**Hand-over note after the visit to the campus utility**

They need pad-mounted medium voltage switchgear to feed a hospital and its neighbours from two supplies. It stands outdoors beside a public footpath. Today a crew has to drive out to change supplies.

**Electrical duty**
- Two incoming sources, two fault-protected feeders and two unswitched connections for later extension, all three-phase.
- 15.5 kV, 60 Hz, 95 kV impulse. 600 A per connection, 1200 A through the common bus.
- Withstands 12.5 kA for 1 s, 32.5 kA peak.
- If the preferred source fails, the load moves to the other within 6 s, unattended. The two sources must never be joined.
- Energy metering is included.

**People**
- The crew must see for themselves that a source or feeder is open, then earth its cable and padlock it (10 mm shackles).
- Every switch must also work by hand, with no more than 250 N.
- The public must not get in. The enclosures open with the utility's five-sided socket, 32 mm outside diameter.
- An internal fault must not blow out at passers-by or feed a fire.
- Weather protection IP23. No upkeep of high-voltage switching parts.

**Site and transport**
- The lineup must fit 7.1 m x 2.2 m and stay under 1.4 m high when shut, so that drivers see over it.
- It travels in sections no longer than 2.8 m, joined on the pad. Total mass is at most 3.6 t.

**Fixed interfaces**
- Cables rise from the pad at the front, on screened 600 A elbows to IEEE 386, with M16 studs.
- Station earth uses NEMA two-hole pads, with holes 44.45 mm apart. Pad anchors are M16.

**Business**
- 40 lineups a year.
- This is a premium product. They pay for safety and long service before first price, but will compare offers.

## Design

## What the brief turns into

- **Insulation:** 95 kV impulse needs about 160 mm between bare phases in air.
- **Hand torque:** 250 N on a 400 mm lever gives 100 N·m. Each switch must work within that.
- **Fault heating:** 12.5 kA in a 40 x 8 copper bar is 39 A/mm². In 1 s it warms by 39² x 0.021 / 3.4 ≈ 9 K. Contacts and magnetic forces are the harder part.
- **Fault force:** 32.5 kA peak in bars 220 mm apart gives 2×10⁻⁷ x 32 500² / 0.22 ≈ 960 N per metre.

## Four sections, two sealed tanks

A single 6.4 m housing breaks the 2.8 m transport limit. I split the lineup into two enclosures, each with a source, a feeder and an unswitched way, and two narrow bays. The middle bay holds the transfer control and feeder 1's meter, the end bay the voltage transformers and feeder 2's meter. The bus runs through the joints between them.

| Choice | Taken | Turned down | What settles it |
|---|---|---|---|
| Insulation | SF6 at 0.5 bar gauge, poles 165 mm apart | Air | In air the 110 mm arc runners need a 270 mm pitch and the 68 mm bottles 228 mm. With the gaps between the ways that adds over 0.4 m, and a 2.51 m section becomes more than 2.9 m |
| Fault breaking | Vacuum bottles in feeders only | Bottles in all switched ways | Sources only switch load. Bottles there mean 12 instead of 6, with two more trip mechanisms |
| Earthing | One blade with three positions | Separate earthing switch | A blade cannot be closed and earthed at once. A second switch needs its own drive and an interlock |
| Blade drive | Preloaded spring | Motor or hand directly | At 36°/s a 200 mm blade tip moves at 0.13 m/s, too slow to make or break an arc |
| Tank stiffness | 5 mm shell with ribs | 10 mm plain shell | Another 5 mm over 6 m² adds about 0.24 t per tank; the ribs weigh about 0.05 t |

## Holding the gas

Each tank is 1860 mm long, about 960 mm deep and 910 mm high. At 0.5 bar an end sees up to 0.96 x 0.91 m² x 50 kPa ≈ 44 kN, so a 250 x 70 channel makes a box beam of the 6 mm end plate. Ribs 45 mm deep stiffen the shell.

The end plates stand on the pad and the walls bolt to them from inside, so no separate frame is needed and no tank bolt shows outside. A bursting disc in the floor vents downward. Two O-rings seal each operating shaft.

## Making the blade speed independent of the hand

Closed, open and earthed lie 50° apart. The operator winds a torsion spring while a dog holds the rotor. After 40° a ramp lifts the dog and the spring throws the blades.

The spring has 9 mm wire, a 63 mm mean diameter and 14 coils. Its rate is 206 000 x 9⁴ / (64 x 63 x 14) ≈ 24 N·m per radian. With 115° of preload it gives 48 N·m, and 66 N·m after another 42°. Through 1:1 mitre gears that is 66 / 0.4 = 165 N at the lever. The 80 N·m gearmotor leaves 14 N·m for friction, to be tested.

If the blades stick, the drive bar meets the end of its slot at 42° and the operator pushes them directly. The other dog stops the rotor, and a waisted shaft under the dogs bends as a buffer.

A latch bars the way from open to earthed until a hand lifts it. The motor's limit switches end its run at open, so a source is earthed only by hand crank.

## Breaking load and faults

Source blades hand their arc to a runner, where a coil's field spins it through the gas. A feeder has three bottles with a 10 mm stroke. A solenoid knocks away a prop and a spring opens all three. Opening a feeder by hand trips the bottles first, so its blades part dead once the opening spring is strong enough. The same stroke resets them.

## Proving a source open before the other closes

A pointer on one blade link is read through a window in the tank's top. On a source it carries a magnet. The other source's closing contactor is fed through the switch that feels this magnet, so it depends on the blades and not on the motor. Batteries carry the control when both sources are dead.

## Keeping the public out

Covers trap the panels below them. A top panel weighs about 27 kg, heavy for one person, so it has a grip near either end for two people. Both grips lie under the shut cover, out of the public's reach. Each cover bolt sits in a 36 mm cup that admits the 32 mm socket. Bay doors have key locks, and rear covers have security screws and a padlock hasp. Behind each rear cover a screwed screen still shuts off the bus.

## Materials and processes at 40 a year

Most pieces run to tens or hundreds a year, so I use cut and folded sheet and avoid press tools. The 240 cable-bushing castings a year do justify a mould.

| Family | Material | Process and what it asks |
|---|---|---|
| Walls, covers, bays | S235, mostly 3 mm | Laser, bend, weld, powder coat; corner reliefs |
| Tank | 304L | Laser, bend, gas-tight welding |
| Bushings, pole frames | Epoxy round metal inserts | Vacuum casting; keyed or waisted inserts |
| Bars, jaws | Copper ETP | Sawn or laser cut, bent, drilled; silver on jaws, tin on bars in air |
| Blade links | G10 laminate | Routed flat |
| Arcing parts | Tungsten-copper | Pressed, sintered, brazed |
| Index cams, dogs, props | 16MnCr5 | Cut, case-hardened, wire-finished |
| Axles, dog shafts | 42CrMo4 | Turned, hardened, ground |
| Bottles | Alumina, Kovar, OFHC copper | Brazed shut in a vacuum furnace |

Gearmotors, mitre gears, bushes, voltage transformers, fuses, elbows, gas fittings and rail devices are bought.

## Order of assembly

1. Weld the tank's hood, ends, ribs and bushings.
2. Fit shafts, blades, mechanisms, poles and bus from below.
3. Weld on the belly, fit windows and operators, leak-test and fill.
4. Bolt the coated walls round the tank, then add elbows, panels and covers.
5. Weld and equip the bays.
6. Push the sections together on the pad, bolt the bus and wire up. Hang the doors last.

## Check against the brief

| Target | Verdict |
|---|---|
| Two sources, two feeders, two unswitched ways, metering | Ways and metering met: each feeder has its own meter, as one on feeder 2 alone would miss all that feeder 1 draws. The cable between the bays carries all three voltages to feeder 1's meter. The feeders' fault protection is missed until the opening spring is stronger |
| 15.5 kV, 95 kV impulse | To be tested; 160 mm between bus bars in air, over 90 mm across open blades in gas |
| 600 A and 1200 A | To be tested for temperature; 1.9 A/mm² in a 40 x 8 bar, 2.0 in the plain bus, 2.7 beside its 16 mm end holes |
| 12.5 kA, 32.5 kA peak | To be tested |
| Transfer in 6 s | Two strokes take 2 x 50 / 36 = 2.8 s; total with detection to be tested |
| Sources never joined | Missed when cranked by hand: the blade-switch interlock blocks only the motors |
| Visible opening, earthing, padlocks | Met: the window shows the blades' pointer, the third position earths the cable, and 11 mm holes take 10 mm shackles |
| 250 N at switches | 165 N plus friction at a feeder's lever; to be tested. For a source's crank, the force has to be worked out from the gearbox's ratio |
| Five-sided socket | Met on the four roof covers: 36 mm cups for the 32 mm socket. Bay doors take a key and rear covers a pin-hexagon driver; the utility must say if that will do |
| Public access, IP23 | To be tested |
| Internal fault, fire | The tanks vent downward and hold no oil; to be tested. The bays' bare bus has no relief flap, so a safe way out for its arc gases has to be worked out |
| No upkeep of switching parts | Tanks are sealed; leak rate and life to be tested |
| 7.1 x 2.2 x 1.4 m | Met: 6.40 x 1.95 x 1.26 m over handles, hasps and tabs |
| Sections up to 2.8 m | Met: 2.51 m over the bus bushings of the second enclosure |
| 3.6 t | Estimated at 2.8 to 3.2 t, of which elbows and cable ends are about 0.11 t; to be weighed |
| Elbows, earth pads, anchors | Met: IEEE 386 cones with M16 threads, 18 mm holes for M16 anchors; the station's earth pad, with two holes 44.45 mm apart, is in the end bay |
| Premium price level | Not costed |

These are the weak spots:
- Nothing stops a hand crank from closing both sources. The crew must padlock the open one first. Both cranks need locked guards, and each source a lock against closing that frees its key only when thrown. Either key opens either guard and is held there until the guard is shut, so a locked source can still be earthed while the other feeds the load. How the locks hold the position discs has still to be worked out.
- A cover weighs about 52 kg and needs some 260 N at its edge, which is heavy for one person. Each cover needs gas springs, their force still to be worked out.
- Each tank holds about 13 kg of SF6, a strong greenhouse gas. Whether the utility and its local rules allow it has still to be asked.
- At full stroke the opening spring has an estimated 900 N against up to 880 N of gas force, bellows and friction. This margin is too thin to count on, so the feeders' fault protection is missed, and it is the first thing to test. The spring must be stronger; its size has to be worked out, as it loads the prop, the solenoid and the reset harder and adds to the bounce.
- The bottles may bounce about 3 mm off their stop. It needs a damper, to be sized with the stronger spring.
- The dogs take the spring's leftover energy at every throw, so their life needs a test.

The model that follows doesn't have the crank guards and their locks, the stronger opening spring, the stop's damper, the covers' gas springs or a safe way out for the bays' arc gases yet. We can't release it for building until they are in.

design.py (build123d, millimetres) builds the pieces and their assembly, and ends with product, the parts list, where each made piece names the folder of its shop programs. Part 1 of 7:

FILE: design.py
"""Pad-mounted gas-insulated switchgear lineup, 15.5 kV, 600 A: two tank enclosures, a control bay between them and a metering bay at the left end."""

from collections import defaultdict
from math import asin, atan2, cos, degrees, dist, hypot, pi, radians, sin, sqrt, tan

from build123d import *


X, Y, Z = Vector(1, 0, 0), Vector(0, 1, 0), Vector(0, 0, 1)
UP, DOWN = (Align.CENTER, Align.CENTER, Align.MIN), (Align.CENTER, Align.CENTER, Align.MAX)
CUT = Mode.SUBTRACT
INWARD = Location(Plane((0, 0, 0), x_dir=-X, z_dir=Y))  # stands a pan up, flanges toward +y
CLEAR = {3: 3.4, 4: 4.5, 5: 5.5, 8: 9, 10: 11, 12: 13.5, 16: 18}  # clearance holes
COARSE = {3: 0.5, 4: 0.7, 5: 0.8, 8: 1.25, 10: 1.5, 12: 1.75, 16: 2}  # pitches
TAP_DRILL = {3: 2.5, 4: 3.3, 5: 4.2, 8: 6.8, 10: 8.5, 12: 10.2, 16: 14}
RELIEF_D, RELIEF_W = {10: 7.7, 12: 9.4}, 3  # DIN 76 thread reliefs
PRESS, RUNNING, TOOLING_HOLE = 0.04, 0.04, 7.5  # oversize of bushes and pins; undersize of journals; holes that hold a cam on the mill
NUTS = {12: (18, 12, 26)}  # DIN 6923: flats, height, flange

# Enclosure
LENGTH, DEPTH, WALL_H, ROOF_Z = 2030, 1880, 1100, 1190
SHEET, THIN = 3, 2
BEND = 2 * SHEET  # outer radius of a fold
POST_W, POST_D, WALL_FLANGE = 38, 45, 34.5
SEAM_LOW, SEAM_HIGH, BEVEL_Z, BEVEL_H, BEVEL_D, PANEL_TOP = 360, 675, 1010, 70, 40, 1180
OPENING = LENGTH - 2 * POST_W
PANEL_W, LEDGE, BASE_FLANGE, PANEL_FOOT, PANEL_END, PANEL_RETURN = OPENING - 6, 42, 60, 28, 40, 30
TONGUE_X, TONGUE_W, TONGUE_H, PANEL_LIFT = 700, 80, 30, 450
PANEL_GRIP, PANEL_GRIP_HOLE, PANEL_GRIP_T, PANEL_GRIP_X, PANEL_GRIP_LAP = (142, 72), (110, 40), 8, 750, 18
MEMBER_BOLT_D, MEMBER_BOLT_Z, STRIP_W, STRIP_T = 27, (70, 290), 25, 8
WIPER_W, WIPER_T, WIPER_SCREW_D = 38, 0.6, 17
RAIL_D, RAIL_H, RAIL_FOOT, RAIL_BOLT_D, RAIL_L = 44, 73, 51, 72, LENGTH - 22
GUTTER_W, GUTTER_H, GUTTER_L, GUTTER_BOLT_Y = 300, 28, LENGTH - 14, 124
TOP_BOLT_X, TOP_BOLT_Y = LENGTH / 2 - 20, [s * y for s in (-1, 1) for y in (GUTTER_BOLT_Y, DEPTH / 2 - RAIL_BOLT_D)]
CAP_W, CAP_Z, CAP_END_Z = 190, 1207, 1075
HINGE_D, HINGE_L, HINGE_PIN, HINGE_STAND = 16, 100, 9, 10
HINGE_Y, HINGE_Z, HINGE_X = CAP_W / 2 + HINGE_STAND, ROOF_Z - 12, (-600, 600)
COVER_SETBACK, COVER_LIP, COVER_HEEL, COVER_OPEN, COVER_HUNG = 15, 74, 40, 65, 74
COVER_L, COVER_W = LENGTH - 4, DEPTH / 2 - COVER_SETBACK - HINGE_Y - HINGE_STAND
STIFFENER_L, STIFFENER_W, STIFFENER_H, STIFFENER_S = 1900, 70, 25, 450
BUMPER, BUMPER_H, BUMPER_IN = (25, 32), ROOF_Z - COVER_LIP - WALL_H, (20, 23)
LOCK_Z, CUP_D, CUP_RIM, CUP_BORE, CUP_DEEP, CUP_FLOOR = 1155, 40, 46, 36, 12, 8
LOCK_BOLT_L, LOCK_PITCH, LOCK_TURNS, LOCK_SLOT = 25, 1.75, 10, (26, 18)
BAFFLE_L, BAFFLE_H, BAFFLE_IN = 750, 36, 7
TAB_W, TAB_T, TAB_LOW, TAB_TOP, TAB_EYE, TAB_SPAN = 75, 10, 1060, 1255, (56, 38), 980
STAY_L, STAY_W, STAY_T, STAY_S, STAY_X = 330, 25, 8, 230, LENGTH / 2 - 25
GUIDE_T, GUIDE_H, SLOT_H, SLOT_L, SLOT_W, LUG_H = 8, 46, 30, 240, 10.4, 25
PAWL_AT, PAWL_R, PAWL_HUB, PAWL_LIFT, SHOULDER_L, HOLD_NOTCH = (70, 52), 65, 11, 60, GUIDE_T + 1, 10
EARTH_Y, EARTH_Z, EARTH_ROD, EARTH_DROP, PAD_T, NEMA, NEMA_HOLE = 865, 230, 12, 70, 15, 44.45, 14.3
THROAT_W, THROAT_H, GLAND_Y, GLAND_Z, GLAND_HOLE = 740, 300, -560, 1000, 40.4
THROAT_RIM, THROAT_CORNER, THROAT_FLANGE_T, THROAT_BOLT_SPAN = 50, 40, 15, 500
THROAT_GROOVE_AT, THROAT_GROOVE = 40, (10, 4)  # from the opening; width, depth
GROMMET_BORE, GROMMET_LIP, BOND_PAD_T, COVER_BOND, DOOR_BOND_X, DOOR_BOND_Z = 32, 3, 10, (-700, 120), -445, (280, 30)
CLAMP, CLAMP_X, CLAMP_PITCH, CLAMP_ROW, SCREEN_DROP = (64, 24, 44), 78, 15, 20, 30
COVER_BOND_L, DOOR_BOND_L, BAY_BOND_L, THIN_CABLE, ONE_CABLE, TWO_CABLES, ALL_CABLES, CONDUIT = 360, 290, 90, 6, 11, 22, 26, 17

# Tank
TANK_L, TANK_T, TANK_TOP, TANK_SEAM, TANK_FLOOR, TANK_Y = 1860, 5, 1050, 660, 140, 250
END_T, END_BEND, END_W, END_H, END_LIP, END_FOOT, END_BOLT_Y, END_BOLT_Z = 6, 12, 1080, 1075, 60, 48, 578, (200, 1010)
END_REACH, END_ARCH, END_LUG = (LENGTH - TANK_L) / 2 - SHEET - PAD_T, ((420, 0), (420, 170, 20), (275, TANK_FLOOR - 20)), 70
WAY_PITCH, POLE_PITCH = 520, 165
SWITCH_X, FEEDER_X, TAP_X = -WAY_PITCH, 0, WAY_PITCH
WAY_X, POLE_X = (SWITCH_X, FEEDER_X, TAP_X), (-POLE_PITCH, 0, POLE_PITCH)
RIB_T, RIB_H, RIB_X, RIB_TIE_EDGE = 10, 45, (SWITCH_X - 265, SWITCH_X + 277, FEEDER_X + 277, TAP_X + 72), 12
BELLY_RIB_T, BELLY_RIB_X, BELLY_RIB_TOP = 6, (*RIB_X, SWITCH_X - 45, FEEDER_X - 45), 775
END_RIB_L, END_RIB_W, END_RIB_H, END_RIB_T, END_RIB_Z = 1000, 250, 70, 4, 635
WINDOW_Y, WINDOW, WINDOW_CLEAR, WINDOW_SCREWS = 260, (440, 240), (370, 170), (410, 206)
WINDOW_PAD_T, PANE_T, WINDOW_FRAME_T = 15, 15, 8
WINDOW_RING, WINDOW_GROOVE, WINDOW_CORD = (385, 185, 20), (5, 2.7), 3.55  # length, width, corner; width, depth
GAUGE_X, VALVE_X, FEEDTHROUGH_X, PORT_HOLE, PORT_H, FEEDTHROUGH_HOLE, G_QUARTER = -170, 620, 355, 20, 18, 40, 13.16
GAUGE_SOCKET, FEEDTHROUGH_IN, FEEDTHROUGH_OUT, TIE_SLOT, TIE_PITCH, TIE_HOLE, TIE_EDGE = (0, 44, 28), 25, 30, (10, 4), 50, 6, 9
CABLE_RAIL_L, LONG_RAIL_L, CABLE_RAIL_H, TOP_RAIL_X, TOP_RAIL_Y, LONG_RAIL_AT, CT_RAIL_AT = 450, 1450, 20, (-260, 400), 300, 190, (30, 84)
RIB_TIES = {1: (0.7,), 2: (0.1, 0.3, 0.5, 0.7, 0.9), 3: (0.35, 0.75)}  # shares of the hood's faces
RELIEF_HOLE, DRIER_Y, EARTH_BOSS_Z, BOSS_D, BOSS_H, HALF_INCH, EARTH_BOLT_L = 80, 140, 420, 32, 20, 12.7, 15.9

# Bushings and bus
PIVOT_Z, BUSHING_TILT, BUSHING_REACH = 850, 10, 250
FLANGE_W, FLANGE_T, FLANGE_BORE, BUSHING_HOLE = 150, 5, 64, 76.4
COLLAR_D, COLLAR_L, CONE_FOOT, CONE_TIP, CONE_L, CONE_THREAD, CONE_DEEP = 76, 35, 52.1, 39.9, 81, 16, 29  # IEEE 386 600 A, cone D
ROD_D, ROD_IN, ROD_FLAT, SHANK_L = 30, 175, 50, 120
ELBOW_AT, ELBOW_LEG, CABLE_D, CABLE_BEND, SENSOR_LEAD = 140, 300, 32, 600, 52
BUS_W, BUS_T, BUS_L, BUS_Z, BUS_PITCH, BUS_END_HOLES = 60, 10, 1660, 350, 220, (20, 60)  # bar end 60
BUS_FLOAT, LINK_SLOT, LINK_BOW = 16, 18, (240, 45)
BUS_Y = (TANK_Y - BUS_PITCH, TANK_Y, TANK_Y + BUS_PITCH)
GAS_POST_H, AIR_POST_H, POST_X, CHANNEL_W, CHANNEL_H, CHANNEL_T = 90, 175, 82, 70, 30, 4
TIE_D, TIE_IN, TIE_OUT, TIE_FLAT = 36, 186, 320, 80
TIE_X = TANK_L / 2 + END_T
BAR_W, BAR_T, BAR_EDGE, BAR_BEND, RISER_FOOT = 40, 8, 2, 12, 40

# Poles
THROW, RELEASE, LAG = 50, 40, 42  # between positions; the operator's lead as the dog lets go, and as it drives the blades itself
BLADE_L, BLADE_W, JAW_T, JAW_BOLT_R, CRANK_R, PIVOT_D, CROSS_ROD_D = 200, 40, 6, 95, 80, 12, 20
NOSE_W, NOSE_TAPER, ARC_TIP_L, ARC_TIP_AT, ARCING_H = 32, (110, 165), 24, 183, 8
TONGUE_T, BRACKET_W, BRACKET_L, BRACKET_BOLT, ROD_BED = 10, 44, 123, 100, (66, ROD_D + 0.1, 2)
ROD_X = ROD_BED[2] - TONGUE_T / 2
JAW_SLIT, JAW_SLIT_R, JAW_GAP, JAW_SHOULDER, LEAD_IN = 4, 118, 9.7, (10, 40), 2
JAW_SPRING = 16, 2.5, JAW_SHOULDER[1] - TONGUE_T - JAW_T  # outside, wire, fitted length
CONTACT_Y, CONTACT_DROP, CONTACT_D, CONTACT_H, CONTACT_BASE = 110, 185, 60, 56, 6
CONTACT_Z = PIVOT_Z - CONTACT_DROP
HEADROOM = TANK_TOP - TANK_T - PIVOT_Z
RUNNER_BORE, RUNNER_MOUTH, RUNNER_WALL, RUNNER_H, RUNNER_NECK, RUNNER_SEAT, COIL_D, COIL_CUP_D, COIL_LEAD_Z = 76, 104, 3, 45, 25, 15, 108, 122, 20
BOTTLE_Y, BOTTLE_Z, BOTTLE_D, BOTTLE_L, STEM_D, STEM_OUT, STROKE, WIPE = 150, 570, 68, 165, 22, 43, 10, 4
BOTTLE_BORE, BOTTLE_FOOT, BOTTLE_THREAD, STEM_SEAT, BRAZE_GAP = 56, (40, 8), 25, 2, 0.1
END_CAP_L, END_CAP_DEEP, END_CAP_WALL, END_CAP_NECK, STEM_GUIDE, STEM_FLATS = 19, 8, 1.5, (30, 8), (25, 10, 1.5), (19, 12)
ENVELOPE_AT, ENVELOPE_L = BOTTLE_FOOT[1] + END_CAP_L, BOTTLE_L - BOTTLE_FOOT[1] - 2 * END_CAP_L
PARTING_AT, BUTT_D, BUTT_T, BUTT_RECESS, BUTT_SLOT, BUTT_SLOT_R = 66, 38, 8, (16, 1.5), 2, 13.5
SHIELD_D, SHIELD_BORE, SHIELD_L, SHIELD_FLANGE, SHIELD_SEAT = 52, 49, 50, (55, 2), 10
BELLOWS, STEM_COLLAR = (42, 30, 50), (44, 4)  # outside, bore, fitted length; diameter, thickness
BELLOWS_AT = BOTTLE_L - END_CAP_L + END_CAP_DEEP - BELLOWS[2]
STEM_Y, COLLECTOR_Y, LOUVRE_T, LOUVRE_W = BOTTLE_Y + BOTTLE_L + STEM_OUT, BOTTLE_Y + BOTTLE_L + 20, 0.7, 5.5
FRAME_W, FRAME_WALL, FRAME_FRONT, FRAME_BACK, FRAME_LOW, FRAME_HIGH, FRAME_SCREW, FRAME_INSERT_D = 104, 10, 20, 15, 495, 615, 58, 26
PUSH_L, PUSH_EMBED, PUSH_COLLAR, PUSH_STEM_L, PUSH_THREAD, INSERT_D, INSERT_WAIST = 94, 20, 45, 146, 35, 22, (3, 15)
TOMMY_HOLE, TOMMY_AT = 4, PUSH_STEM_L - 6
CT_BORE, CT_D, CT_H, CT_AT, CT_COVER, CT_WIRE = 76.2, 124, 40, 28, 5, 3

# Mechanism, from the axle at the middle of its way
AXLE_Y, AXLE_D, AXLE_HEAD, AXLE_FILLET, SHAFT_TILT, FACE_REACH = 470, 25, 32, 0.8, 20, 190
CHEEK_X, CHEEK_T, CHEEK_FLANGE, MOUNT_X, MOUNT_Y, MOUNT_Z, MOUNT_W = 225, 6, 51, 31, (-25, 85), 175, 40
CHEEKS = (-CHEEK_X - CHEEK_T, CHEEK_X)
CROSS_Y, CROSS_T, CROSS_TOP = 480, 12, 642
PLATE_T, CAM_T, TUBE_D, TUBE_BORE, PLAY, WELD_CHAMFER = 8, 10, 40, 28, 0.5, 2.5
ROTOR_D, ROTOR_HEX, ROTOR_HUB_R = 48, 41, 34
LINK_X, LINK_T, LINK_W, LINK_KNEE, LINK_THREAD = 77.5, 12, 36, (410, 12), PLATE_T - 1
POINTER_X, POINTER_H, POINTER_W, MAGNET = LINK_X + LINK_T / 2, 129, (40, 18), (8, 30)
SCALE_X, SCALE_W, SCALE_NOTCH, REED_D, REED_L = LINK_X - 10, 14, 7, 12, 28
LEVER_X = LINK_X + LINK_T + PLAY
INDEX_X = LEVER_X + PLATE_T
INPUT_X = INDEX_X + CAM_T + PLAY
THRUST_D, THRUST_T, THRUST_LEAD, END_PLAY, AXLE_SHOULDER = 35, 1.5, 0.6, 0.1, 1 - CHEEK_X
TAIL_X = AXLE_SHOULDER + END_PLAY
TUBE_X, TUBE_END, DRIVE_BAR_X = TAIL_X + CAM_T + END_PLAY + THRUST_T, INPUT_X - END_PLAY - THRUST_T, AXLE_SHOULDER + 1.5
SPRING_ANGLE, DRIVE_BAR, DRIVE_R, ROTOR_BAR_R, SLOT_GAP = -135, 16, 57, 83, 2
SPRING_X, SPRING_D, SPRING_WIRE, SPRING_COILS, SPRING_PITCH, SPRING_HOOK_R, SPRING_REACH, SPRING_PRELOAD = 82, 63, 9, 14, 11, 18, 95, 115
INDEX_R, INDEX_STEP, HORN_ANGLE, RELEASE_RAMP, RELEASE_OVER, ROLLER_D = 76, 8, 18, 20, 1.2, 22
DOG_X, DOG_Y, DOG_T, DOG_L, DOG_PLAY, DOG_HUB_R, DOG_SEAT, DOG_SWING = INDEX_X + 1.5, -160, 15, 133, 0.2, 26, (-42, 13, 3), 4
DOG_SHAFT_D, DOG_BORE, DOG_FILLET, DOG_COLLAR, DOG_WAIST, DOG_FLARE = 36, 30, 1.5, 8, (18, 25), 20
DOG_SPRING = 11, 1.8, 2 * (DOG_SEAT[1] + DOG_SEAT[2])  # outside, wire, fitted length
GEAR_MODULE, GEAR_TEETH, GEAR_FACE, GEAR_BACK, GEAR_L, GEAR_HUB, GEAR_HEX = 4, 18, 15, 55, 25, 52, 34
SHAFT_X = INPUT_X + PLATE_T + GEAR_BACK
AXLE_END, AXLE_SPACER_X, AXLE_SPACER_D = CHEEK_X + CHEEK_T + 5, INPUT_X + PLATE_T + GEAR_L + END_PLAY, 32
SHAFT_D, SHAFT_HEX, SHAFT_END, SEAL_AT, SEAL_GROOVE, SEAL_ROOT, BUSH_L, HUB_THREAD = 30, 24, 272.5, (135, 160), 4.8, 24.6, 20, 15
HOUSING_D, HOUSING_IN, HOUSING_OUT, HOUSING_LUG_AT, HOUSING_LUG_R, HOUSING_LUG_T, TENON_W, TENON_PLAY = 56, 75, 240, 96, 40, 12, 30, 0.2
LOCK_PLATE, LOCK_PLATE_T, DISC_D, DISC_T, DISC_HUB_END, DISC_PIN_AT = 150, 10, 130, 6, 258, 252
STOP_R, STOP_ANGLE, STOP_PIN, PADLOCK_R, PADLOCK_ANGLE, PADLOCK_HOLE = 45, 315, 12, 50, 180, 11
HAND_L, HAND_T, HAND_END, BALL_AT, BALL_STUD, BALL_TAP = 400, 15, 24, 22, 14, 17
BALL_SEAT = Location(Plane((0, BALL_AT - HAND_L, HAND_T / 2), x_dir=X, z_dir=-Y))
NOTCH_W, NOTCH_R, LATCH_BAR, LATCH_TAIL, LATCH_KNEE, LATCH_HEEL_AT, LATCH_FREE, LATCH_LIFT = 9, 60, 16, -38, 34, 25, 9, 12
MOTOR_LEGS, MOTOR_LEG_L, MOTOR_BACK, MOTOR_COVER, MOTOR_COVER_T, MOTOR_COVER_DROP, MOTOR_COVER_SCREWS = 116, 60, 123, (180, 300, 74), 1.5, 60, 60
MOTOR_SOCKET, MOTOR_CRANK, CHEEK_FRONT, CHEEK_TIES = (-22, 86, 94), (22, 68, 90), -190, (30, 52)
YOKE_Y, YOKE_Z, YOKE_SWING, TRIP_BAR_T, TRIP_BAR_H, STOP_X, STEM_SLOT, STOP_SLOT = 85, 680, 6.7, 25, 50, -82, (18, 13), (20, 15)
LEG_X = (-CHEEK_X + 14, INPUT_X + 13.5)
PROP_PIVOT, PROP_BUSH, PROP_GAP, PROP_LAP, PROP_TOE, HEEL_DROP, HEEL_GAP = (-30, 52), 14, 1.5, 3, 5, 70, 1.5
TRIP_CAM_R, TRIP_LOBE_R, TRIP_LOBE_AT, TRIP_ANGLE = 24, 6, 22, 19
RESET_X, RESET_Z, RESET_NOSE, RESET_EARLY = LEG_X[0] + CAM_T + 3, -30, 38, 2
SOLENOID_Y, SOLENOID_Z, SOLENOID, SOLENOID_SCREWS, SOLENOID_STROKE = -140, -45, (30, 50, 36), 30, 12
FLAG_W, FLAG_TAB, FLAG_TOP, FLAG_BACK, FLAG_SCREWS = 22, (25, 40), 355, 26, (60, 90)
TAIL_W, TAIL_Y, RETURN_Y, RETURN_Z, PROP_SWING, STOP_BOLT_L = 16, -95, -145, -80, 10, 90
ANCHOR_D, ANCHOR_NECK, ANCHOR_L, PROP_PIN_L, NECK_AT = 5, 3.2, 25, 18, 3
CONTACT_SPRING = 27, 4.5, AXLE_Y + YOKE_Y - TRIP_BAR_T / 2 - (STEM_Y + PUSH_L + PUSH_COLLAR)  # outside, wire, fitted length
OPENING_SEAT = 46, 3  # diameter, depth
OPENING_SPRING, PROP_SPRING = (OPENING_SEAT[0] - 2 * PLAY, 5.5, AXLE_Y + YOKE_Y - TRIP_BAR_T / 2 + OPENING_SEAT[1] - CROSS_Y - CROSS_T), (9, 1, ANCHOR_NECK + 1 + TAIL_Y - RETURN_Y)  # outside, wire, fitted length

# Bay
BAY_PITCH, BAY_W, BAY_D, BAY_H, BAY_FLANGE, BAY_LIP = 1170, 1140, 1800, 1173, 40, 72
BAY_OPENING, REAR_OPENING = (800, 760), (880, 760)
EYE_X = 490
BEAM_W, EYE_THREAD, EYE_WELD_D = 40, 27, 26
DOOR_W, DOOR_H, DOOR_Z, DOOR_PROUD, DOOR_GAP, DOOR_OPEN = 1010, 934, 617, 50, 4, 100
DOOR_HINGE_Z, DOOR_STAY_S, DOOR_STAY_Z = 330, 160, 225
LIFT_STOP_L, LIFT_STOP_REACH, LIFT_STOP_LIP, LIFT_STOP_H, LIFT_STOP_GAP = 700, 30, 20, 45, 2
PULL_AT, PULL, PULL_HOLE, TRIM_W, POCKET_DEEP, GRIP_H, KNOB_AT = (205, 166), (190, 215), (160, 185), 21, 42, 58, (-55, 60)
VENT_Z, VENT, VENT_HOLE, VENT_PITCH = -223, (350, 120), 5, 12
HANDLE_X, KEY_X, LATCH_Z, LATCH_HOLE, LATCH_FLATS, LATCH_DEEP, HANDLE_TURN, KEY_TURN = DOOR_W / 2 - 28, DOOR_W / 2 - 76, 55, 22, 20, 26, 60, 90
HANDLE_PROUD, HANDLE_BAR, HANDLE_BAR_AT, LOCK_PROUD = 4, (14, 160, 10), 22, 16
KNOB_L, KNOB_THREAD, KNOB_WAIST = 40, 21, (5, 26)
GASKET_T, GASKET_W, GASKET_OUT, REAR_GASKET_T, REAR_GAP = 6, 15, 2, 10, 6.5  # each foam is squeezed by a third
DOOR_SWITCH_AT, DOOR_SWITCH_TAIL, DOOR_SWITCH_NOSE, DOOR_SWITCH_TRAVEL, SWITCH_TIES = (440, 790), 30, 40, 8, (290, 350)
FILTER_T, FILTER_FRAME_T = 12, 1.5
REAR_COVER, REAR_SCREWS, SEAT_W, SEAT_H, SEAT_THREAD = (980, 900), (930, 560), 16, 25, 14
REAR_SCREEN, HASP, HASP_Z, HASP_NOTCH, COVER_SWITCH_AT, COVER_SWITCH_D, COVER_SWITCH_NOSE = (908, 864), (6, 58, 30), 400, 6, (-400, 405), 16, 18
SIDE_LIP, SIDE_TIES, BALL_STUD_D, BALL_STUD_H = 30, range(690, -311, -125), 25, 45
BARRIER_Y, PLATE_W, PLATE_H, PLATE_Z, PLATE_STAND, PLATE_BOLTS = -520, 780, 620, 750, PAD_T + SHEET, (750, 560)
DIN_L, DIN_H, DIN_AT, STRIP_RAIL_L, STRIP_AT, SLOT_PITCH, DEVICE_GAP, CHARGER_AIR = 600, 7.5, (-55, -90), 425, (-130, 125), 25, 0.5, 10
DUCT_Z, DUCT_W, DUCT_H, DUCT_T, BARRIER_HOLE = (35, -220), 60, 60, 2, (-460, 930)
LANE_Z, LANE_TIES, LOW_LANE_Z, LOW_LANE_TIES = GLAND_Z - PLATE_Z, (-350, -290, -225, -155, -90, -25, 40, 110, 230, 350), 205, (-350, -310)
HEATER, HEATER_AT, HEATER_SCREWS, HEATER_TERMINAL, PE_SCREW, BAY_EARTH = (60, 110, 50), (330, -175), 130, (-50, -45, 15), (-265, -285), (-310, -390)
RAIL_DEVICES = {  # width, height, depth, nose, shoulder, terminals in a row
    "Control breaker": (53.4, 85, 68, 45, 44, 3), "Battery breaker": (35.6, 85, 68, 45, 44, 2), "Battery charger": (40, 125, 113, 110, 100, 4),
    "Transfer controller": (110, 100, 75, 70, 55, 16), "Energy meter": (72, 100, 65, 45, 44, 8), "Motor contactor": (45, 58, 73, 35, 51, 5),
    "Source monitor": (54, 86, 58, 45, 44, 9), "Terminal strip": (270.4, 47.7, 42, 33, 31.5, 52), "End stop": (9.5, 45, 28, 30, 20, 0)}
BAY_DEVICES = {  # from the left, by their tags
    1: {"Q": "Control breaker", "M": "Energy meter", "F": "Battery breaker", "C": "Transfer controller", **{f"K{n}": "Motor contactor" for n in (1, 2, 3, 4)}, "G": "Battery charger"},
    2: {"Q": "Control breaker", "M": "Energy meter"}}
STRIP_DEVICES = {1: {"V2": "Source monitor", "X": "Terminal strip", "V1": "Source monitor"}, 2: {"X": "Terminal strip"}}
BOARD, BOARD_T, BOARD_CORNER, BOARD_AT, BOARD_HOLES, BOARD_STAND = (160, 120), 1.6, 3, (165, 160), (100, 110), 12
BOARD_TERMINALS, BOARD_TERMINAL_Y = {"J1": -27, "J2": 30, "J3": 64}, -54  # current transformers, solenoid, supply
BATTERY, BATTERY_Z, BATTERY_Y, STRAP_BOLTS = (181, 77, 167), 245, -45, 404
BATTERY_TAB, VT_TERMINAL, VT_EARTH = (BATTERY[0] / 2 - 12, 10 - BATTERY[1] / 2, BATTERY[2] - 14), (-145, 0, 50), (-128, 0, 12)
FUSE_X, FUSE_CAP, FUSE_CAP_L, FUSE_BODY, FUSE_PLAY, CLIP_T, VT_H, VT_SCREWS, BAY_POST_X = 45, 45, 33, 192, 2, 3, 260, (220, 120), -250
FUSE_L = FUSE_BODY + 2 * FUSE_CAP_L
SHELF_Z, SHELF_W = BUS_Z + BUS_T + 2 * CLIP_T + FUSE_L + FUSE_PLAY + VT_H, 2 * BUS_PITCH + 200
SHELF_TIES = [(-230, n * BUS_PITCH / 2 - 65) for n in range(-2, 3)]
EARTH_TIES = [(-160, n * BUS_PITCH / 2) for n in range(-1, 3)], [(x, 286) for x in (-240, -345, -450)]  # beside the transformers, and toward the wall
EARTH_BAR_L, EARTH_BAR_T, EARTH_BAR_AT = 200, 12, (760, 700)
SHELF_WINDOW, SHELF_WINDOW_X, POST_RAIL_Y = (260, 540), 405, (BAY_D / 2 - SHEET + BARRIER_Y + THIN) / 2
BAY_BAR_L = LENGTH + BAY_PITCH - 2 * (TIE_X + TIE_OUT - TIE_FLAT)


def polar(radius, angle, centre=(0, 0)):
    return centre[0] + radius * cos(radians(angle)), centre[1] + radius * sin(radians(angle))


def swung(point, angle):
    return polar(hypot(*point), degrees(atan2(point[1], point[0])) + angle)


def corners(width, height):
    return [(a * width / 2, b * height / 2) for a in (-1, 1) for b in (-1, 1)]


# The tank's outside in y and z, anticlockwise: operating face, top and bushing face, then the faceted belly
BUSHING_FACE, OPERATING_FACE = polar(BUSHING_REACH, 180 - BUSHING_TILT, (0, PIVOT_Z)), polar(FACE_REACH, SHAFT_TILT, (AXLE_Y, PIVOT_Z))
FRONT_KNEE, REAR_KNEE = polar(-110, 90 - BUSHING_TILT, BUSHING_FACE), polar(-140, 90 + SHAFT_TILT, OPERATING_FACE)
TANK_FRONT, TANK_REAR = FRONT_KNEE[0], REAR_KNEE[0]
CABLE_TOP = polar(ELBOW_LEG, 270 - BUSHING_TILT, polar(ELBOW_AT, 180 - BUSHING_TILT, BUSHING_FACE))
HOOD_LINE = [(TANK_REAR, TANK_SEAM), REAR_KNEE, polar((TANK_TOP - OPERATING_FACE[1]) / cos(radians(SHAFT_TILT)), 90 + SHAFT_TILT, OPERATING_FACE),
             (0, TANK_TOP), polar(100, 90 - BUSHING_TILT, BUSHING_FACE), FRONT_KNEE, (TANK_FRONT, TANK_SEAM)]
BELLY_LINE = [(TANK_FRONT, TANK_SEAM), (TANK_FRONT, TANK_FLOOR + 190), (TANK_FRONT + 70, TANK_FLOOR + 60), (TANK_FRONT + 240, TANK_FLOOR),
              (TANK_REAR - 240, TANK_FLOOR), (TANK_REAR - 70, TANK_FLOOR + 60), (TANK_REAR, TANK_FLOOR + 190), (TANK_REAR, TANK_SEAM)]
WINDOW_HOLES = [(a * WINDOW_SCREWS[0] / 2, b * WINDOW_SCREWS[1] / 2) for a in (-1, 0, 1) for b in (-1, 0, 1) if a or b]
REAR_HOLES = corners(*REAR_SCREWS)
THROAT_BOLTS = corners(THROAT_BOLT_SPAN, THROAT_H + THROAT_RIM)
*MOTOR_SEATS, LATCH_PIVOT = corners(MOTOR_LEGS, MOTOR_LEGS)
PLATE_TIES = [*((x, LANE_Z) for x in LANE_TIES), *((x, LOW_LANE_Z) for x in LOW_LANE_TIES), *((x, DUCT_Z[0]) for x in SWITCH_TIES)]
PLATE_SCREWS = [(x + s * (length / 2 - SLOT_PITCH), z, thick) for s in (-1, 1) for (x, z), length, thick in ((DIN_AT, DIN_L, 1), (STRIP_AT, STRIP_RAIL_L, 1), *(((DIN_AT[0], z), DIN_L, DUCT_T) for z in DUCT_Z))]
PLATE_SCREWS += [(*PE_SCREW, 0), *((HEATER_AT[0], HEATER_AT[1] + s * HEATER_SCREWS / 2, SHEET) for s in (-1, 1))]

# One face of each bent copper bar, in y and z
TAP_FOOT, LOWER_TERMINAL = BUS_Z + BUS_T - FRAME_LOW + BAR_T, FRAME_LOW - BAR_T - BOTTLE_Z
OUTER_TAP_LINE = [(-22, -BAR_T), (34, -BAR_T), (BUS_PITCH - 40, TAP_FOOT), (BUS_PITCH + 25, TAP_FOOT)]
MIDDLE_TAP_LINE = [(-25, TAP_FOOT), (50, TAP_FOOT), (50, 0), (-22, 0)]
TERMINAL_LINE = [(0, -22), (0, CONTACT_Z - BOTTLE_Z), (CONTACT_Y - BOTTLE_Y - 35, CONTACT_Z - BOTTLE_Z)]
SWITCH_LINK_LINE = [(TANK_Y - BOTTLE_Y + 25, LOWER_TERMINAL + BAR_T), (0, LOWER_TERMINAL + BAR_T), *TERMINAL_LINE[1:]]
COLLECTOR_LINE = [(TANK_Y - COLLECTOR_Y - 22, LOWER_TERMINAL), (BAR_T / 2, LOWER_TERMINAL), (BAR_T / 2, 22)]


def aim(origin, z_dir, x_dir=None):
    """A place whose z axis points along z_dir."""
    return Location(Plane(origin, x_dir=x_dir or (Y if abs(Vector(z_dir).X) > 0.9 else X), z_dir=z_dir))


def bushing_seat(x):
    """On the bushing face, z outward; the rod's flat lies in the hinge bracket of the pole at x."""
    return aim((x + ROD_X, *BUSHING_FACE), (0, *polar(1, 180 - BUSHING_TILT)))


def shaft_seat(x):
    """Where an operating shaft's axis crosses the axle, z outward through the operating face, y upward."""
    return aim((x, AXLE_Y, PIVOT_Z), (0, *polar(1, SHAFT_TILT)), -X)


# ---------------------------------------------------------------- Sketches and plain bodies


def outline(points):
    """A face through corners (u, v) or (u, v, radius)."""
    face = Face(Wire.make_polygon([p[:2] for p in points]))
    for radius in sorted({p[2] for p in points if len(p) > 2}):
        spots = [Vector(p[:2]) for p in points if p[2:] == (radius,)]
        face = face.fillet_2d(radius, [v for v in face.vertices() if any((Vector(v) - s).length < 1e-3 for s in spots)])
    return face if face.normal_at().Z > 0 else -face


def beside(line, gap):
    """The line that runs gap to the left of this one."""
    points = [Vector(p) for p in line]
    normals = [Z.cross(b - a).normalized() for a, b in zip(points, points[1:])]
    moved = [p + (m + n) * (gap / (1 + m.dot(n))) for p, m, n in zip(points, normals[:1] + normals, normals + normals[-1:])]
    return [(p.X, p.Y) for p in moved]


def folded(line, thick=SHEET, radius=None):
    """The section of a sheet that lies to the left of the line, its folds rounded to one thickness inside."""
    inner = radius or thick
    left = [(Vector(b) - Vector(a)).cross(Vector(c) - Vector(b)).Z > 0 for a, b, c in zip(line, line[1:], line[2:])]
    other = beside(line, thick)
    near = [line[0], *((*p, inner + thick * turn) for p, turn in zip(line[1:], left)), line[-1]]
    far = [other[0], *((*p, inner + thick * (not turn)) for p, turn in zip(other[1:], left)), other[-1]]
    return outline(near + far[::-1])


def arm(start, start_r, end, end_r):
    """Two round ends and the tangents between them."""
    run = Vector(end) - Vector(start)
    heading, lean = degrees(atan2(run.Y, run.X)), degrees(atan2(sqrt(run.length**2 - (start_r - end_r) ** 2), start_r - end_r))
    with BuildSketch() as lever:
        with BuildLine():
            heel = ThreePointArc(*(polar(start_r, heading + a, start) for a in (lean, 180, -lean)))
            toe = ThreePointArc(*(polar(end_r, heading + a, end) for a in (-lean, 0, lean)))
            Line(heel @ 1, toe @ 0)
            Line(toe @ 1, heel @ 0)
        make_face()
    return lever.sketch


def sector(radius, start, end):
    with BuildSketch() as fan:
        with BuildLine():
            rim = CenterArc((0, 0), radius, start, end - start)
            Polyline(rim @ 1, (0, 0), rim @ 0)
        make_face()
    return fan.sketch


def eased(sketch, radius):
    """With its inside corners rounded for the cutter."""
    face = sketch.face()
    edges = face.outer_wire().order_edges()
    kinks = [(a @ 1, b % 0 - a % 1) for a, b in zip(edges, [*edges[1:], edges[0]])]
    return face.fillet_2d(radius, [face.vertices().sort_by_distance(p)[0] for p, turn in kinks if turn.length > 0.02 and not face.is_inside(p + turn.normalized())])


def cam_plate(sketch, thick, holes):
    """In y and z; holes are (place, size)."""
    with BuildPart() as plate:
        with BuildSketch(Plane.YZ):
            add(eased(sketch, 6))
            for place, d in holes:
                with Locations(place):
                    Circle(d / 2, mode=CUT)
        extrude(amount=thick)
    return plate.part


def pan(length, width, ends, low, high, thick=SHEET):
    """A sheet on z = 0 with four flanges folded up: ends at +-x, low at -y, high at +y.
    They meet edge to edge over a relief; where rain reaches them, the corners are welded shut and dressed"""
    bend, gap = 2 * thick, thick + 0.2
    with BuildPart() as sheet:
        for plane, span, run, first, second in ((Plane.XZ, length / 2, width / 2, ends, ends), (Plane.YZ, width / 2, length / 2, low, high)):
            with BuildSketch(plane):
                add(folded([(-span, first), (-span, 0), (span, 0), (span, second)], thick))
            extrude(amount=run - bend, both=True)
            with BuildSketch(plane):
                for side, height in ((-1, first), (1, second)):
                    with Locations((side * (span - thick / 2), (height + bend) / 2)):
                        Rectangle(thick, height - bend)
            extrude(amount=run - gap, both=True)
    return sheet.part


def turned(*profile):
    """A body of revolution about z through (radius, z) or (radius, z, corner radius)."""
    with BuildPart() as body:
        with BuildSketch(Plane.XZ):
            add(outline(profile))
        revolve(axis=Axis.Z)
    return body.part


def tube(outside, bore, length, edge=0):
    """Along z from 0."""
    with BuildPart() as body:
        Cylinder(outside / 2, length, align=UP)
        if bore:
            Cylinder(bore / 2, length, align=UP, mode=CUT)
        if edge:
            chamfer(body.edges().filter_by(GeomType.CIRCLE), edge)
    return body.part


def spring_room(outside, wire, length):
    """The room that a coil spring fills."""
    return tube(outside, outside - 2 * wire, length)


def hooked_coil(outside, wire, length):
    """An extension spring: the room of its coils, and at each end a hook in the xz plane."""
    r, hook = (outside - wire) / 2, 0.9 * (outside - wire)
    with BuildPart() as spring:
        with BuildSketch(Plane.XY.offset(r)) as section:
            with Locations((r - wire / 4, 0)):
                Rectangle(wire / 2, wire / 2)
        extrude(amount=hook + wire - r)
        revolve(section.sketch, Axis((0, 0, r), Y), 180)
        add(Pos(0, 0, length) * Rot(0, 180, 0) * spring.part)
        add(Pos(0, 0, hook) * spring_room(outside, wire, length - 2 * hook))
    return spring.part


def tapped_hole(d, face, way, deep):
    """Points of a profile: a blind thread and the drilled hole under it, from the mouth to the axis."""
    end, floor = face + way * deep, face + way * (deep + 3 * COARSE[d])
    return [(d / 2, face), (d / 2, end), (TAP_DRILL[d] / 2, end), (TAP_DRILL[d] / 2, floor), (0, floor)]


def stud(d, length):
    """Points of a profile: a thread under z = 0, from its chamfered tip to the relief at its shoulder."""
    root = RELIEF_D[d] / 2
    return [(0, -length), (root, -length), (d / 2, d / 2 - root - length), (d / 2, -RELIEF_W), (root, -RELIEF_W), (root, 0)]


def flat_frame(outside, opening, thick, holes=(), hole=0, corner=12):
    with BuildPart() as frame:
        with BuildSketch():
            RectangleRounded(*outside, corner)
            if opening:
                RectangleRounded(*opening, corner, mode=CUT)
            if holes:
                with Locations(*holes):
                    Circle(hole / 2, mode=CUT)
        extrude(amount=thick)
    return frame.part


def band(ring, width, thick):
    """It follows a rounded rectangle: length, width, corner."""
    with BuildPart() as strip:
        with BuildSketch():
            for grow, mode in ((width, Mode.ADD), (-width, CUT)):
                RectangleRounded(ring[0] + grow, ring[1] + grow, ring[2] + grow / 2, mode=mode)
        extrude(amount=thick)
    return strip.part


def grooved(blank, ring, width, deep):
    """For a seal in its top face."""
    with BuildPart() as plate:
        add(blank)
        with Locations((0, 0, blank.bounding_box().max.Z)):
            add(band(ring, width, -deep), mode=CUT)
    return plate.part


def flat_bar(length, width, thick, holes, hole):
    """Along x, lying on z = 0, with holes on its middle line."""
    with BuildPart() as bar:
        with BuildSketch():
            Rectangle(length, width)
            with Locations(*((x, 0) for x in holes)):
                Circle(hole / 2, mode=CUT)
        extrude(amount=thick)
    return bar.part


def channel(length, holes, thick=CHANNEL_T):
    """Along x, its back on z = 0 and its legs down."""
    with BuildPart() as rail:
        with BuildSketch(Plane.YZ):
            add(folded([(CHANNEL_W / 2, -CHANNEL_H), (CHANNEL_W / 2, 0), (-CHANNEL_W / 2, 0), (-CHANNEL_W / 2, -CHANNEL_H)], thick))
        extrude(amount=length / 2, both=True)
        with Locations(*((x, 0) for x in holes)):
            Hole(CLEAR[12] / 2)
    return rail.part


def sheds(core, rim, heights, root=6):
    """Points of a profile: ribs that lengthen the creepage path."""
    return [p for z in heights for p in ((core / 2, z - root), (rim / 2, z - 2), (rim / 2, z + 2), (core / 2, z + root))]


# ---------------------------------------------------------------- Standard parts


def hex_bolt(d, length, flats, head, washer=0):
    with BuildPart() as bolt:
        with BuildSketch():
            RegularPolygon(flats / 2, 6, major_radius=False)
        extrude(amount=head)
        if washer:
            Cylinder(washer / 2, d / 4, align=UP)
        Cylinder(d / 2, length, align=DOWN)
    return bolt.part


def socket_screw(d, length, head_d, head, shoulder=None):
    with BuildPart() as screw:
        Cylinder(head_d / 2, head, align=UP)
        with BuildSketch(Plane.XY.offset(head)):
            RegularPolygon(0.35 * d, 6, major_radius=False)
        extrude(amount=-head / 2, mode=CUT)
        Cylinder(d / 2, length, align=DOWN)
        if shoulder:
            Cylinder(shoulder[0] / 2, shoulder[1], align=DOWN)
    return screw.part


def hex_nut(d, flats, height, flange=0):
    with BuildPart() as nut:
        with BuildSketch():
            RegularPolygon(flats / 2, 6, major_radius=False)
        extrude(amount=height)
        if flange:
            Cylinder(flange / 2, 0.15 * d, align=UP)
        Hole(d / 2)
    return nut.part


def hinge_half(side):
    """Half a barrel along z, with the foot that is welded on toward +x."""
    with BuildPart() as half:
        with BuildSketch(Plane.XY.offset(side * 0.05)):
            Circle(HINGE_D / 2)
            Rectangle(HINGE_STAND, 0.75 * HINGE_D, align=(Align.MIN, Align.CENTER))
        extrude(amount=side * HINGE_L / 2)
    return half.part


def make_hinge_pin_half():
    with BuildPart() as half:
        add(hinge_half(-1))
        Cylinder(HINGE_PIN / 2, 0.7 * HINGE_L)
    return half.part


def make_hinge_socket_half():
    with BuildPart() as half:
        add(hinge_half(1))
        Cylinder(HINGE_PIN / 2 + 0.1, 0.74 * HINGE_L, mode=CUT)
    return half.part


# ---------------------------------------------------------------- Enclosure


def make_end_wall():
    """Outer face on x = 0; both edges are folded into corner posts."""
    half = DEPTH / 2
    with BuildPart() as wall:
        with BuildSketch():
            add(folded([(-POST_W, POST_D - half), (-POST_W, -half), (0, -half), (0, half), (-POST_W, half), (-POST_W, half - POST_D)]))
        extrude(amount=WALL_H)
        with Locations((0, 0, 0), (0, 0, WALL_H)):
            Box(2 * BEND, DEPTH, 2 * BEND, mode=CUT)
        with BuildSketch(Plane.XZ):
            add(folded([(-WALL_FLANGE, 0), (0, 0), (0, WALL_H), (-WALL_FLANGE, WALL_H)]))
        extrude(amount=half - BEND, both=True)
        with BuildSketch(Plane.YZ.offset(-POST_W)):
            with Locations(*((s * (half - MEMBER_BOLT_D), z) for s in (-1, 1) for z in MEMBER_BOLT_Z)):
                Circle(CLEAR[8] / 2)
        extrude(amount=SHEET, mode=CUT)
        with BuildSketch(Plane.XY.offset(WALL_H)):
            with Locations(*((TOP_BOLT_X - LENGTH / 2, y) for y in TOP_BOLT_Y)):
                Circle(CLEAR[8] / 2)
        extrude(amount=-SHEET, mode=CUT)
    return wall.part


def throat():
    """The openings for the bus and the control cables between an enclosure and a bay"""
    with BuildSketch() as holes:
        with Locations((TANK_Y, BUS_Z)):
            RectangleRounded(THROAT_W, THROAT_H, THROAT_CORNER)
            with Locations(*THROAT_BOLTS):
                Circle(CLEAR[10] / 2)
        with Locations((GLAND_Y, GLAND_Z)):
            Circle(GLAND_HOLE / 2)
    return holes.sketch


def with_throat(wall, hand):
    """A wall on the right (1) or, turned half round, on the left (-1)."""
    with BuildPart() as opened:
        add(wall)
        with BuildSketch(Plane((0, 0, 0), x_dir=Y * hand, z_dir=X * hand)):
            add(throat())
        extrude(amount=SHEET, both=True, mode=CUT)
    return opened.part


def make_left_wall():
    return with_throat(make_end_wall(), -1)


def make_right_wall():
    return with_throat(make_end_wall(), 1)


def throat_ring():
    """Length, width and corner of the gasket's middle line."""
    return THROAT_W + 2 * THROAT_GROOVE_AT, THROAT_H + 2 * THROAT_GROOVE_AT, THROAT_CORNER


def throat_flange_blank():
    with BuildPart() as flange:
        with BuildSketch():
            RectangleRounded(THROAT_W + 2 * THROAT_RIM, THROAT_H + 2 * THROAT_RIM, THROAT_CORNER)
            RectangleRounded(THROAT_W + THROAT_RIM, THROAT_H + THROAT_RIM, THROAT_CORNER, mode=CUT)
            with Locations(*THROAT_BOLTS):
                Circle(THROAT_FLANGE_T)
                Circle(5, mode=CUT)
        extrude(amount=THROAT_FLANGE_T)
    return flange.part


def make_throat_flange():
    """Welded round a wall's throat, and tapped for the bolts that tie and bond the bay to it; the gasket lies outside them"""
    return grooved(throat_flange_blank(), throat_ring(), *THROAT_GROOVE)


def ledge_holes():
    """Slots for the tongues of the panel above, and the tapped hole of the earthing spring"""
    with BuildSketch() as holes:
        with Locations(*((s * TONGUE_X, PANEL_FOOT + BEND / 2) for s in (-1, 1))):
            Rectangle(TONGUE_W + 1, BEND + 0.2)
        with Locations((TONGUE_X, WIPER_SCREW_D)):
            Circle(2)
    return holes.sketch


def tongue():
    """Folded down from a panel's foot"""
    with BuildPart() as lip:
        with BuildSketch(Plane.YZ):
            add(folded([(PANEL_FOOT + BEND, -TONGUE_H), (PANEL_FOOT + BEND, SHEET), (2 * BEND, SHEET)]))
        extrude(amount=TONGUE_W / 2, both=True)
        chamfer(lip.edges().filter_by(Axis.Y).group_by(Axis.Z)[0], 8)
    return lip.part


def with_tongues(sheet):
    """The hole in the foot clears the earthing spring's screw."""
    with BuildPart() as panel:
        add(sheet)
        with Locations((-TONGUE_X, 0), (TONGUE_X, 0)):
            add(tongue())
        with Locations((TONGUE_X, WIPER_SCREW_D)):
            Cylinder(3.5, BEND, mode=CUT)
    return panel.part


def make_lower_member():
    with BuildPart() as member:
        add(Pos(0, 0, SEAM_LOW / 2) * INWARD * pan(OPENING, SEAM_LOW, POST_D, BASE_FLANGE, LEDGE))
        with BuildSketch(Plane.XY.offset(SEAM_LOW)):
            add(ledge_holes())
        extrude(amount=-SHEET, mode=CUT)
        with BuildSketch(Plane.YZ):
            with Locations(*((MEMBER_BOLT_D, z) for z in MEMBER_BOLT_Z)):
                Circle(CLEAR[8] / 2)
        extrude(amount=OPENING / 2, both=True, mode=CUT)
        with Locations(*((s * (OPENING / 2 - 100), BASE_FLANGE - 25) for s in (-1, 1))):
            Cylinder(CLEAR[16] / 2, BEND, mode=CUT)  # anchor holes
    return member.part


def make_middle_panel():
    height = SEAM_HIGH - SEAM_LOW
    with BuildPart() as panel:
        add(Pos(0, 0, height / 2) * INWARD * pan(PANEL_W, height, PANEL_END, PANEL_FOOT, LEDGE))
        with BuildSketch(Plane.XY.offset(height)):
            add(ledge_holes())
        extrude(amount=-SHEET, mode=CUT)
    return with_tongues(panel.part)


def make_top_panel():
    """Its top is bevelled back, and rises behind the cover's lip."""
    knee, top, half = BEVEL_Z - SEAM_HIGH, PANEL_TOP - SEAM_HIGH, PANEL_W / 2
    with BuildPart() as panel:
        with BuildSketch(Plane.YZ):
            add(folded([(BEVEL_D + PANEL_RETURN, top), (BEVEL_D, top), (BEVEL_D, knee + BEVEL_H), (0, knee), (0, 0), (PANEL_FOOT, 0)]))
        extrude(amount=half, both=True)
        with Locations((-half, 0), (half, 0)):
            Box(2 * BEND, 2 * PANEL_END, knee - SHEET, align=UP, mode=CUT)
        with BuildSketch(Plane.XY.offset(BEND)):
            add(folded([(-half, PANEL_END), (-half, 0), (half, 0), (half, PANEL_END)]))
        extrude(amount=knee - 2 * BEND)
        with BuildSketch(Plane.XZ.offset(-BEVEL_D)):
            with Locations((0, LOCK_Z - SEAM_HIGH)):
                SlotOverall(*LOCK_SLOT)
        extrude(amount=-SHEET, mode=CUT)
    return with_tongues(panel.part)


def make_panel_grip():
    """Welded under a top panel's folded top edge, behind the rail; the cover hides it until it is raised"""
    with BuildPart() as grip:
        add(flat_frame(PANEL_GRIP, PANEL_GRIP_HOLE, PANEL_GRIP_T))
        fillet(grip.edges().group_by(Axis.Z)[0], 3)
    return grip.part


def make_earthing_spring():
    """Hangs under a ledge and wipes the tongue above it"""
    touch = PANEL_FOOT + SHEET + 0.3
    with BuildPart() as spring:
        with BuildSketch(Plane.YZ):
            add(folded([(touch - 5, -42), (touch, -22), (touch - 6, 0), (BEND, 0)], WIPER_T, 4 * WIPER_T))
        extrude(amount=WIPER_W / 2, both=True)
        with Locations((0, WIPER_SCREW_D)):
            Hole(CLEAR[4] / 2)
    return spring.part


def make_top_rail():
    with BuildPart() as rail:
        with BuildSketch(Plane.YZ):
            add(folded([(0, RAIL_H), (0, 0), (RAIL_FOOT, 0)]))
        extrude(amount=RAIL_L / 2, both=True)
        with Locations(*((s * TOP_BOLT_X, RAIL_BOLT_D - RAIL_D) for s in (-1, 1))):
            Hole(CLEAR[8] / 2)
        with BuildSketch(Plane.XZ):
            with Locations((0, LOCK_Z - WALL_H)):
                SlotOverall(*LOCK_SLOT)
        extrude(amount=-SHEET, mode=CUT)
    return rail.part


def make_roof_support():
    """A gutter under the hinges that drains to both sides"""
    with BuildPart() as gutter:
        with BuildSketch(Plane.YZ):
            add(folded([(-GUTTER_W / 2, GUTTER_H), (-GUTTER_W / 2, 0), (GUTTER_W / 2, 0), (GUTTER_W / 2, GUTTER_H)], THIN))
        extrude(amount=GUTTER_L / 2, both=True)
        with Locations(*corners(2 * TOP_BOLT_X, 2 * GUTTER_BOLT_Y)):
            Hole(CLEAR[8] / 2)
    return gutter.part


def make_centre_cap():
    """Drawn upside down; its ends reach down over the walls."""
    side = CAP_Z - WALL_H - THIN
    return pan(LENGTH + 2 * SHEET + 1, CAP_W, CAP_Z - CAP_END_Z, side, side)


def make_roof_cover():
    """Drawn upside down, the lip with the lock toward -y."""
    with BuildPart() as cover:
        add(pan(COVER_L, COVER_W, COVER_LIP, COVER_LIP, COVER_HEEL))
        with Locations(aim((0, -COVER_W / 2, ROOF_Z - LOCK_Z), Y)):
            Cylinder(CUP_D / 2 + 0.15, BEND, mode=CUT)
    return cover.part


def make_cover_stiffener():
    half, brim = STIFFENER_W / 2, STIFFENER_W / 2 + 22
    with BuildPart() as hat:
        with BuildSketch(Plane.YZ):
            add(folded([(-brim, 0), (-half, 0), (-half, STIFFENER_H), (half, STIFFENER_H), (half, 0), (brim, 0)], THIN))
        extrude(amount=STIFFENER_L / 2, both=True)
    return hat.part

def make_lock_cup():
    """Shrouds the bolt's head, with room for the utility's pentahead socket, 32 across; from its tapped floor the bolt shoots through the top panel and the rail."""
    floor = -CUP_DEEP - CUP_FLOOR
    return turned((6, floor), (CUP_D / 2 - 1, floor), (CUP_D / 2, floor + 1), (CUP_D / 2, 0), (CUP_RIM / 2, 0), (CUP_RIM / 2, 1), (CUP_RIM / 2 - 1, 2), (CUP_BORE / 2, 2), (CUP_BORE / 2, -CUP_DEEP), (6, -CUP_DEEP))


def make_pentahead_bolt():
    with BuildPart() as bolt:
        add(turned(*stud(12, LOCK_BOLT_L), (12, 0), (12, 2), (0, 2)))
        with BuildSketch():
            RegularPolygon(11.5, 5, rotation=90)
        extrude(amount=12)
    return bolt.part


def make_cover_bumper():
    return flat_frame(BUMPER, None, BUMPER_H, corner=4)


def make_wall_baffle():
    """Welded along a wall's top, it stands up inside the cover's end flange against rain and wires"""
    with BuildPart() as baffle:
        Box(SHEET, BAFFLE_L, BAFFLE_H, align=UP)
    return baffle.part


def make_lifting_tab():
    height = TAB_TOP - TAB_LOW
    with BuildPart() as tab:
        with BuildSketch(Plane.YZ):
            add(outline([(-TAB_W / 2, 0, 5), (TAB_W / 2, 0, 5), (TAB_W / 2, height, 22), (-TAB_W / 2, height, 22)]))
            with Locations((0, height - 16 - TAB_EYE[0] / 2)):
                SlotOverall(*TAB_EYE, rotation=90, mode=CUT)
        extrude(amount=TAB_T)
    return tab.part


def make_stay():
    with BuildPart() as stay:
        with BuildSketch():
            add(arm((0, 0), STAY_W / 2, (STAY_L, 0), STAY_W / 2))
            with Locations((0, 0), (STAY_L, 0)):
                Circle(4, mode=CUT)
        extrude(amount=-STAY_T)
    return stay.part


def stay_guide(ear=()):
    """Welded on along y = 0; the stay's pin ends its run at x = 0"""
    with BuildPart() as guide:
        with BuildSketch():
            add(outline([(-20, 0), (SLOT_L + 20, 0), (SLOT_L + 20, GUIDE_H, 8), *ear, (-20, GUIDE_H, 8)]))
            add(arm((0, SLOT_H), SLOT_W / 2, (SLOT_L, SLOT_H), SLOT_W / 2), mode=CUT)
            if ear:
                with Locations(PAWL_AT):
                    Circle(4, mode=CUT)
        extrude(amount=GUIDE_T / 2, both=True)
    return guide.part


def make_door_stay_guide():
    """Wind on the open door presses the stay's pin into the notch; a hand lifts it out"""
    with BuildPart() as guide:
        add(stay_guide())
        extrude(arm((0, SLOT_H), SLOT_W / 2, (0, SLOT_H - HOLD_NOTCH), SLOT_W / 2), amount=GUIDE_T, both=True, mode=CUT)
    return guide.part


def make_cover_stay_guide():
    return stay_guide([(PAWL_AT[0] + x, y, 8) for x, y in ((30, GUIDE_H), (10, PAWL_AT[1] + 12), (-10, PAWL_AT[1] + 12), (-30, GUIDE_H))])


def make_stay_pawl():
    """Rests on the wall's top; the stay's pin lifts it, and it drops behind the pin when the cover is up"""
    with BuildPart() as pawl:
        with BuildSketch():
            add(sector(PAWL_R, 185, 180 + degrees(asin(PAWL_AT[1] / PAWL_R))))
            Circle(PAWL_HUB)
            Circle(5.1, mode=CUT)
        extrude(amount=GUIDE_T)
    return pawl.part


def make_stay_lug():
    with BuildPart() as lug:
        with BuildSketch():
            add(outline([(-25, 0), (25, 0), (14, LUG_H + 14, 10), (-14, LUG_H + 14, 10)]))
            with Locations((0, LUG_H)):
                Circle(5.1, mode=CUT)
        extrude(amount=GUIDE_T / 2, both=True)
    return lug.part


def make_wall_bar():
    """Takes the tank's bolts so that none shows outside; its arm backs the wall behind a lifting tab"""
    span, half = END_BOLT_Z[1] - END_BOLT_Z[0], STRIP_W / 2
    foot, top, reach = -span / 2 - STRIP_W, TAB_LOW + STRIP_W - sum(END_BOLT_Z) / 2, END_BOLT_Y - (TAB_SPAN - TAB_W) / 2
    with BuildPart() as bar:
        with BuildSketch():
            add(outline([(foot, -half), (top, -half), (top, reach), (top - 2 * STRIP_W, reach), (top - 6 * STRIP_W, half), (foot, half)]))
            with GridLocations(span, 0, 2, 1):
                Circle(5, mode=CUT)
        extrude(amount=PAD_T)
    return bar.part
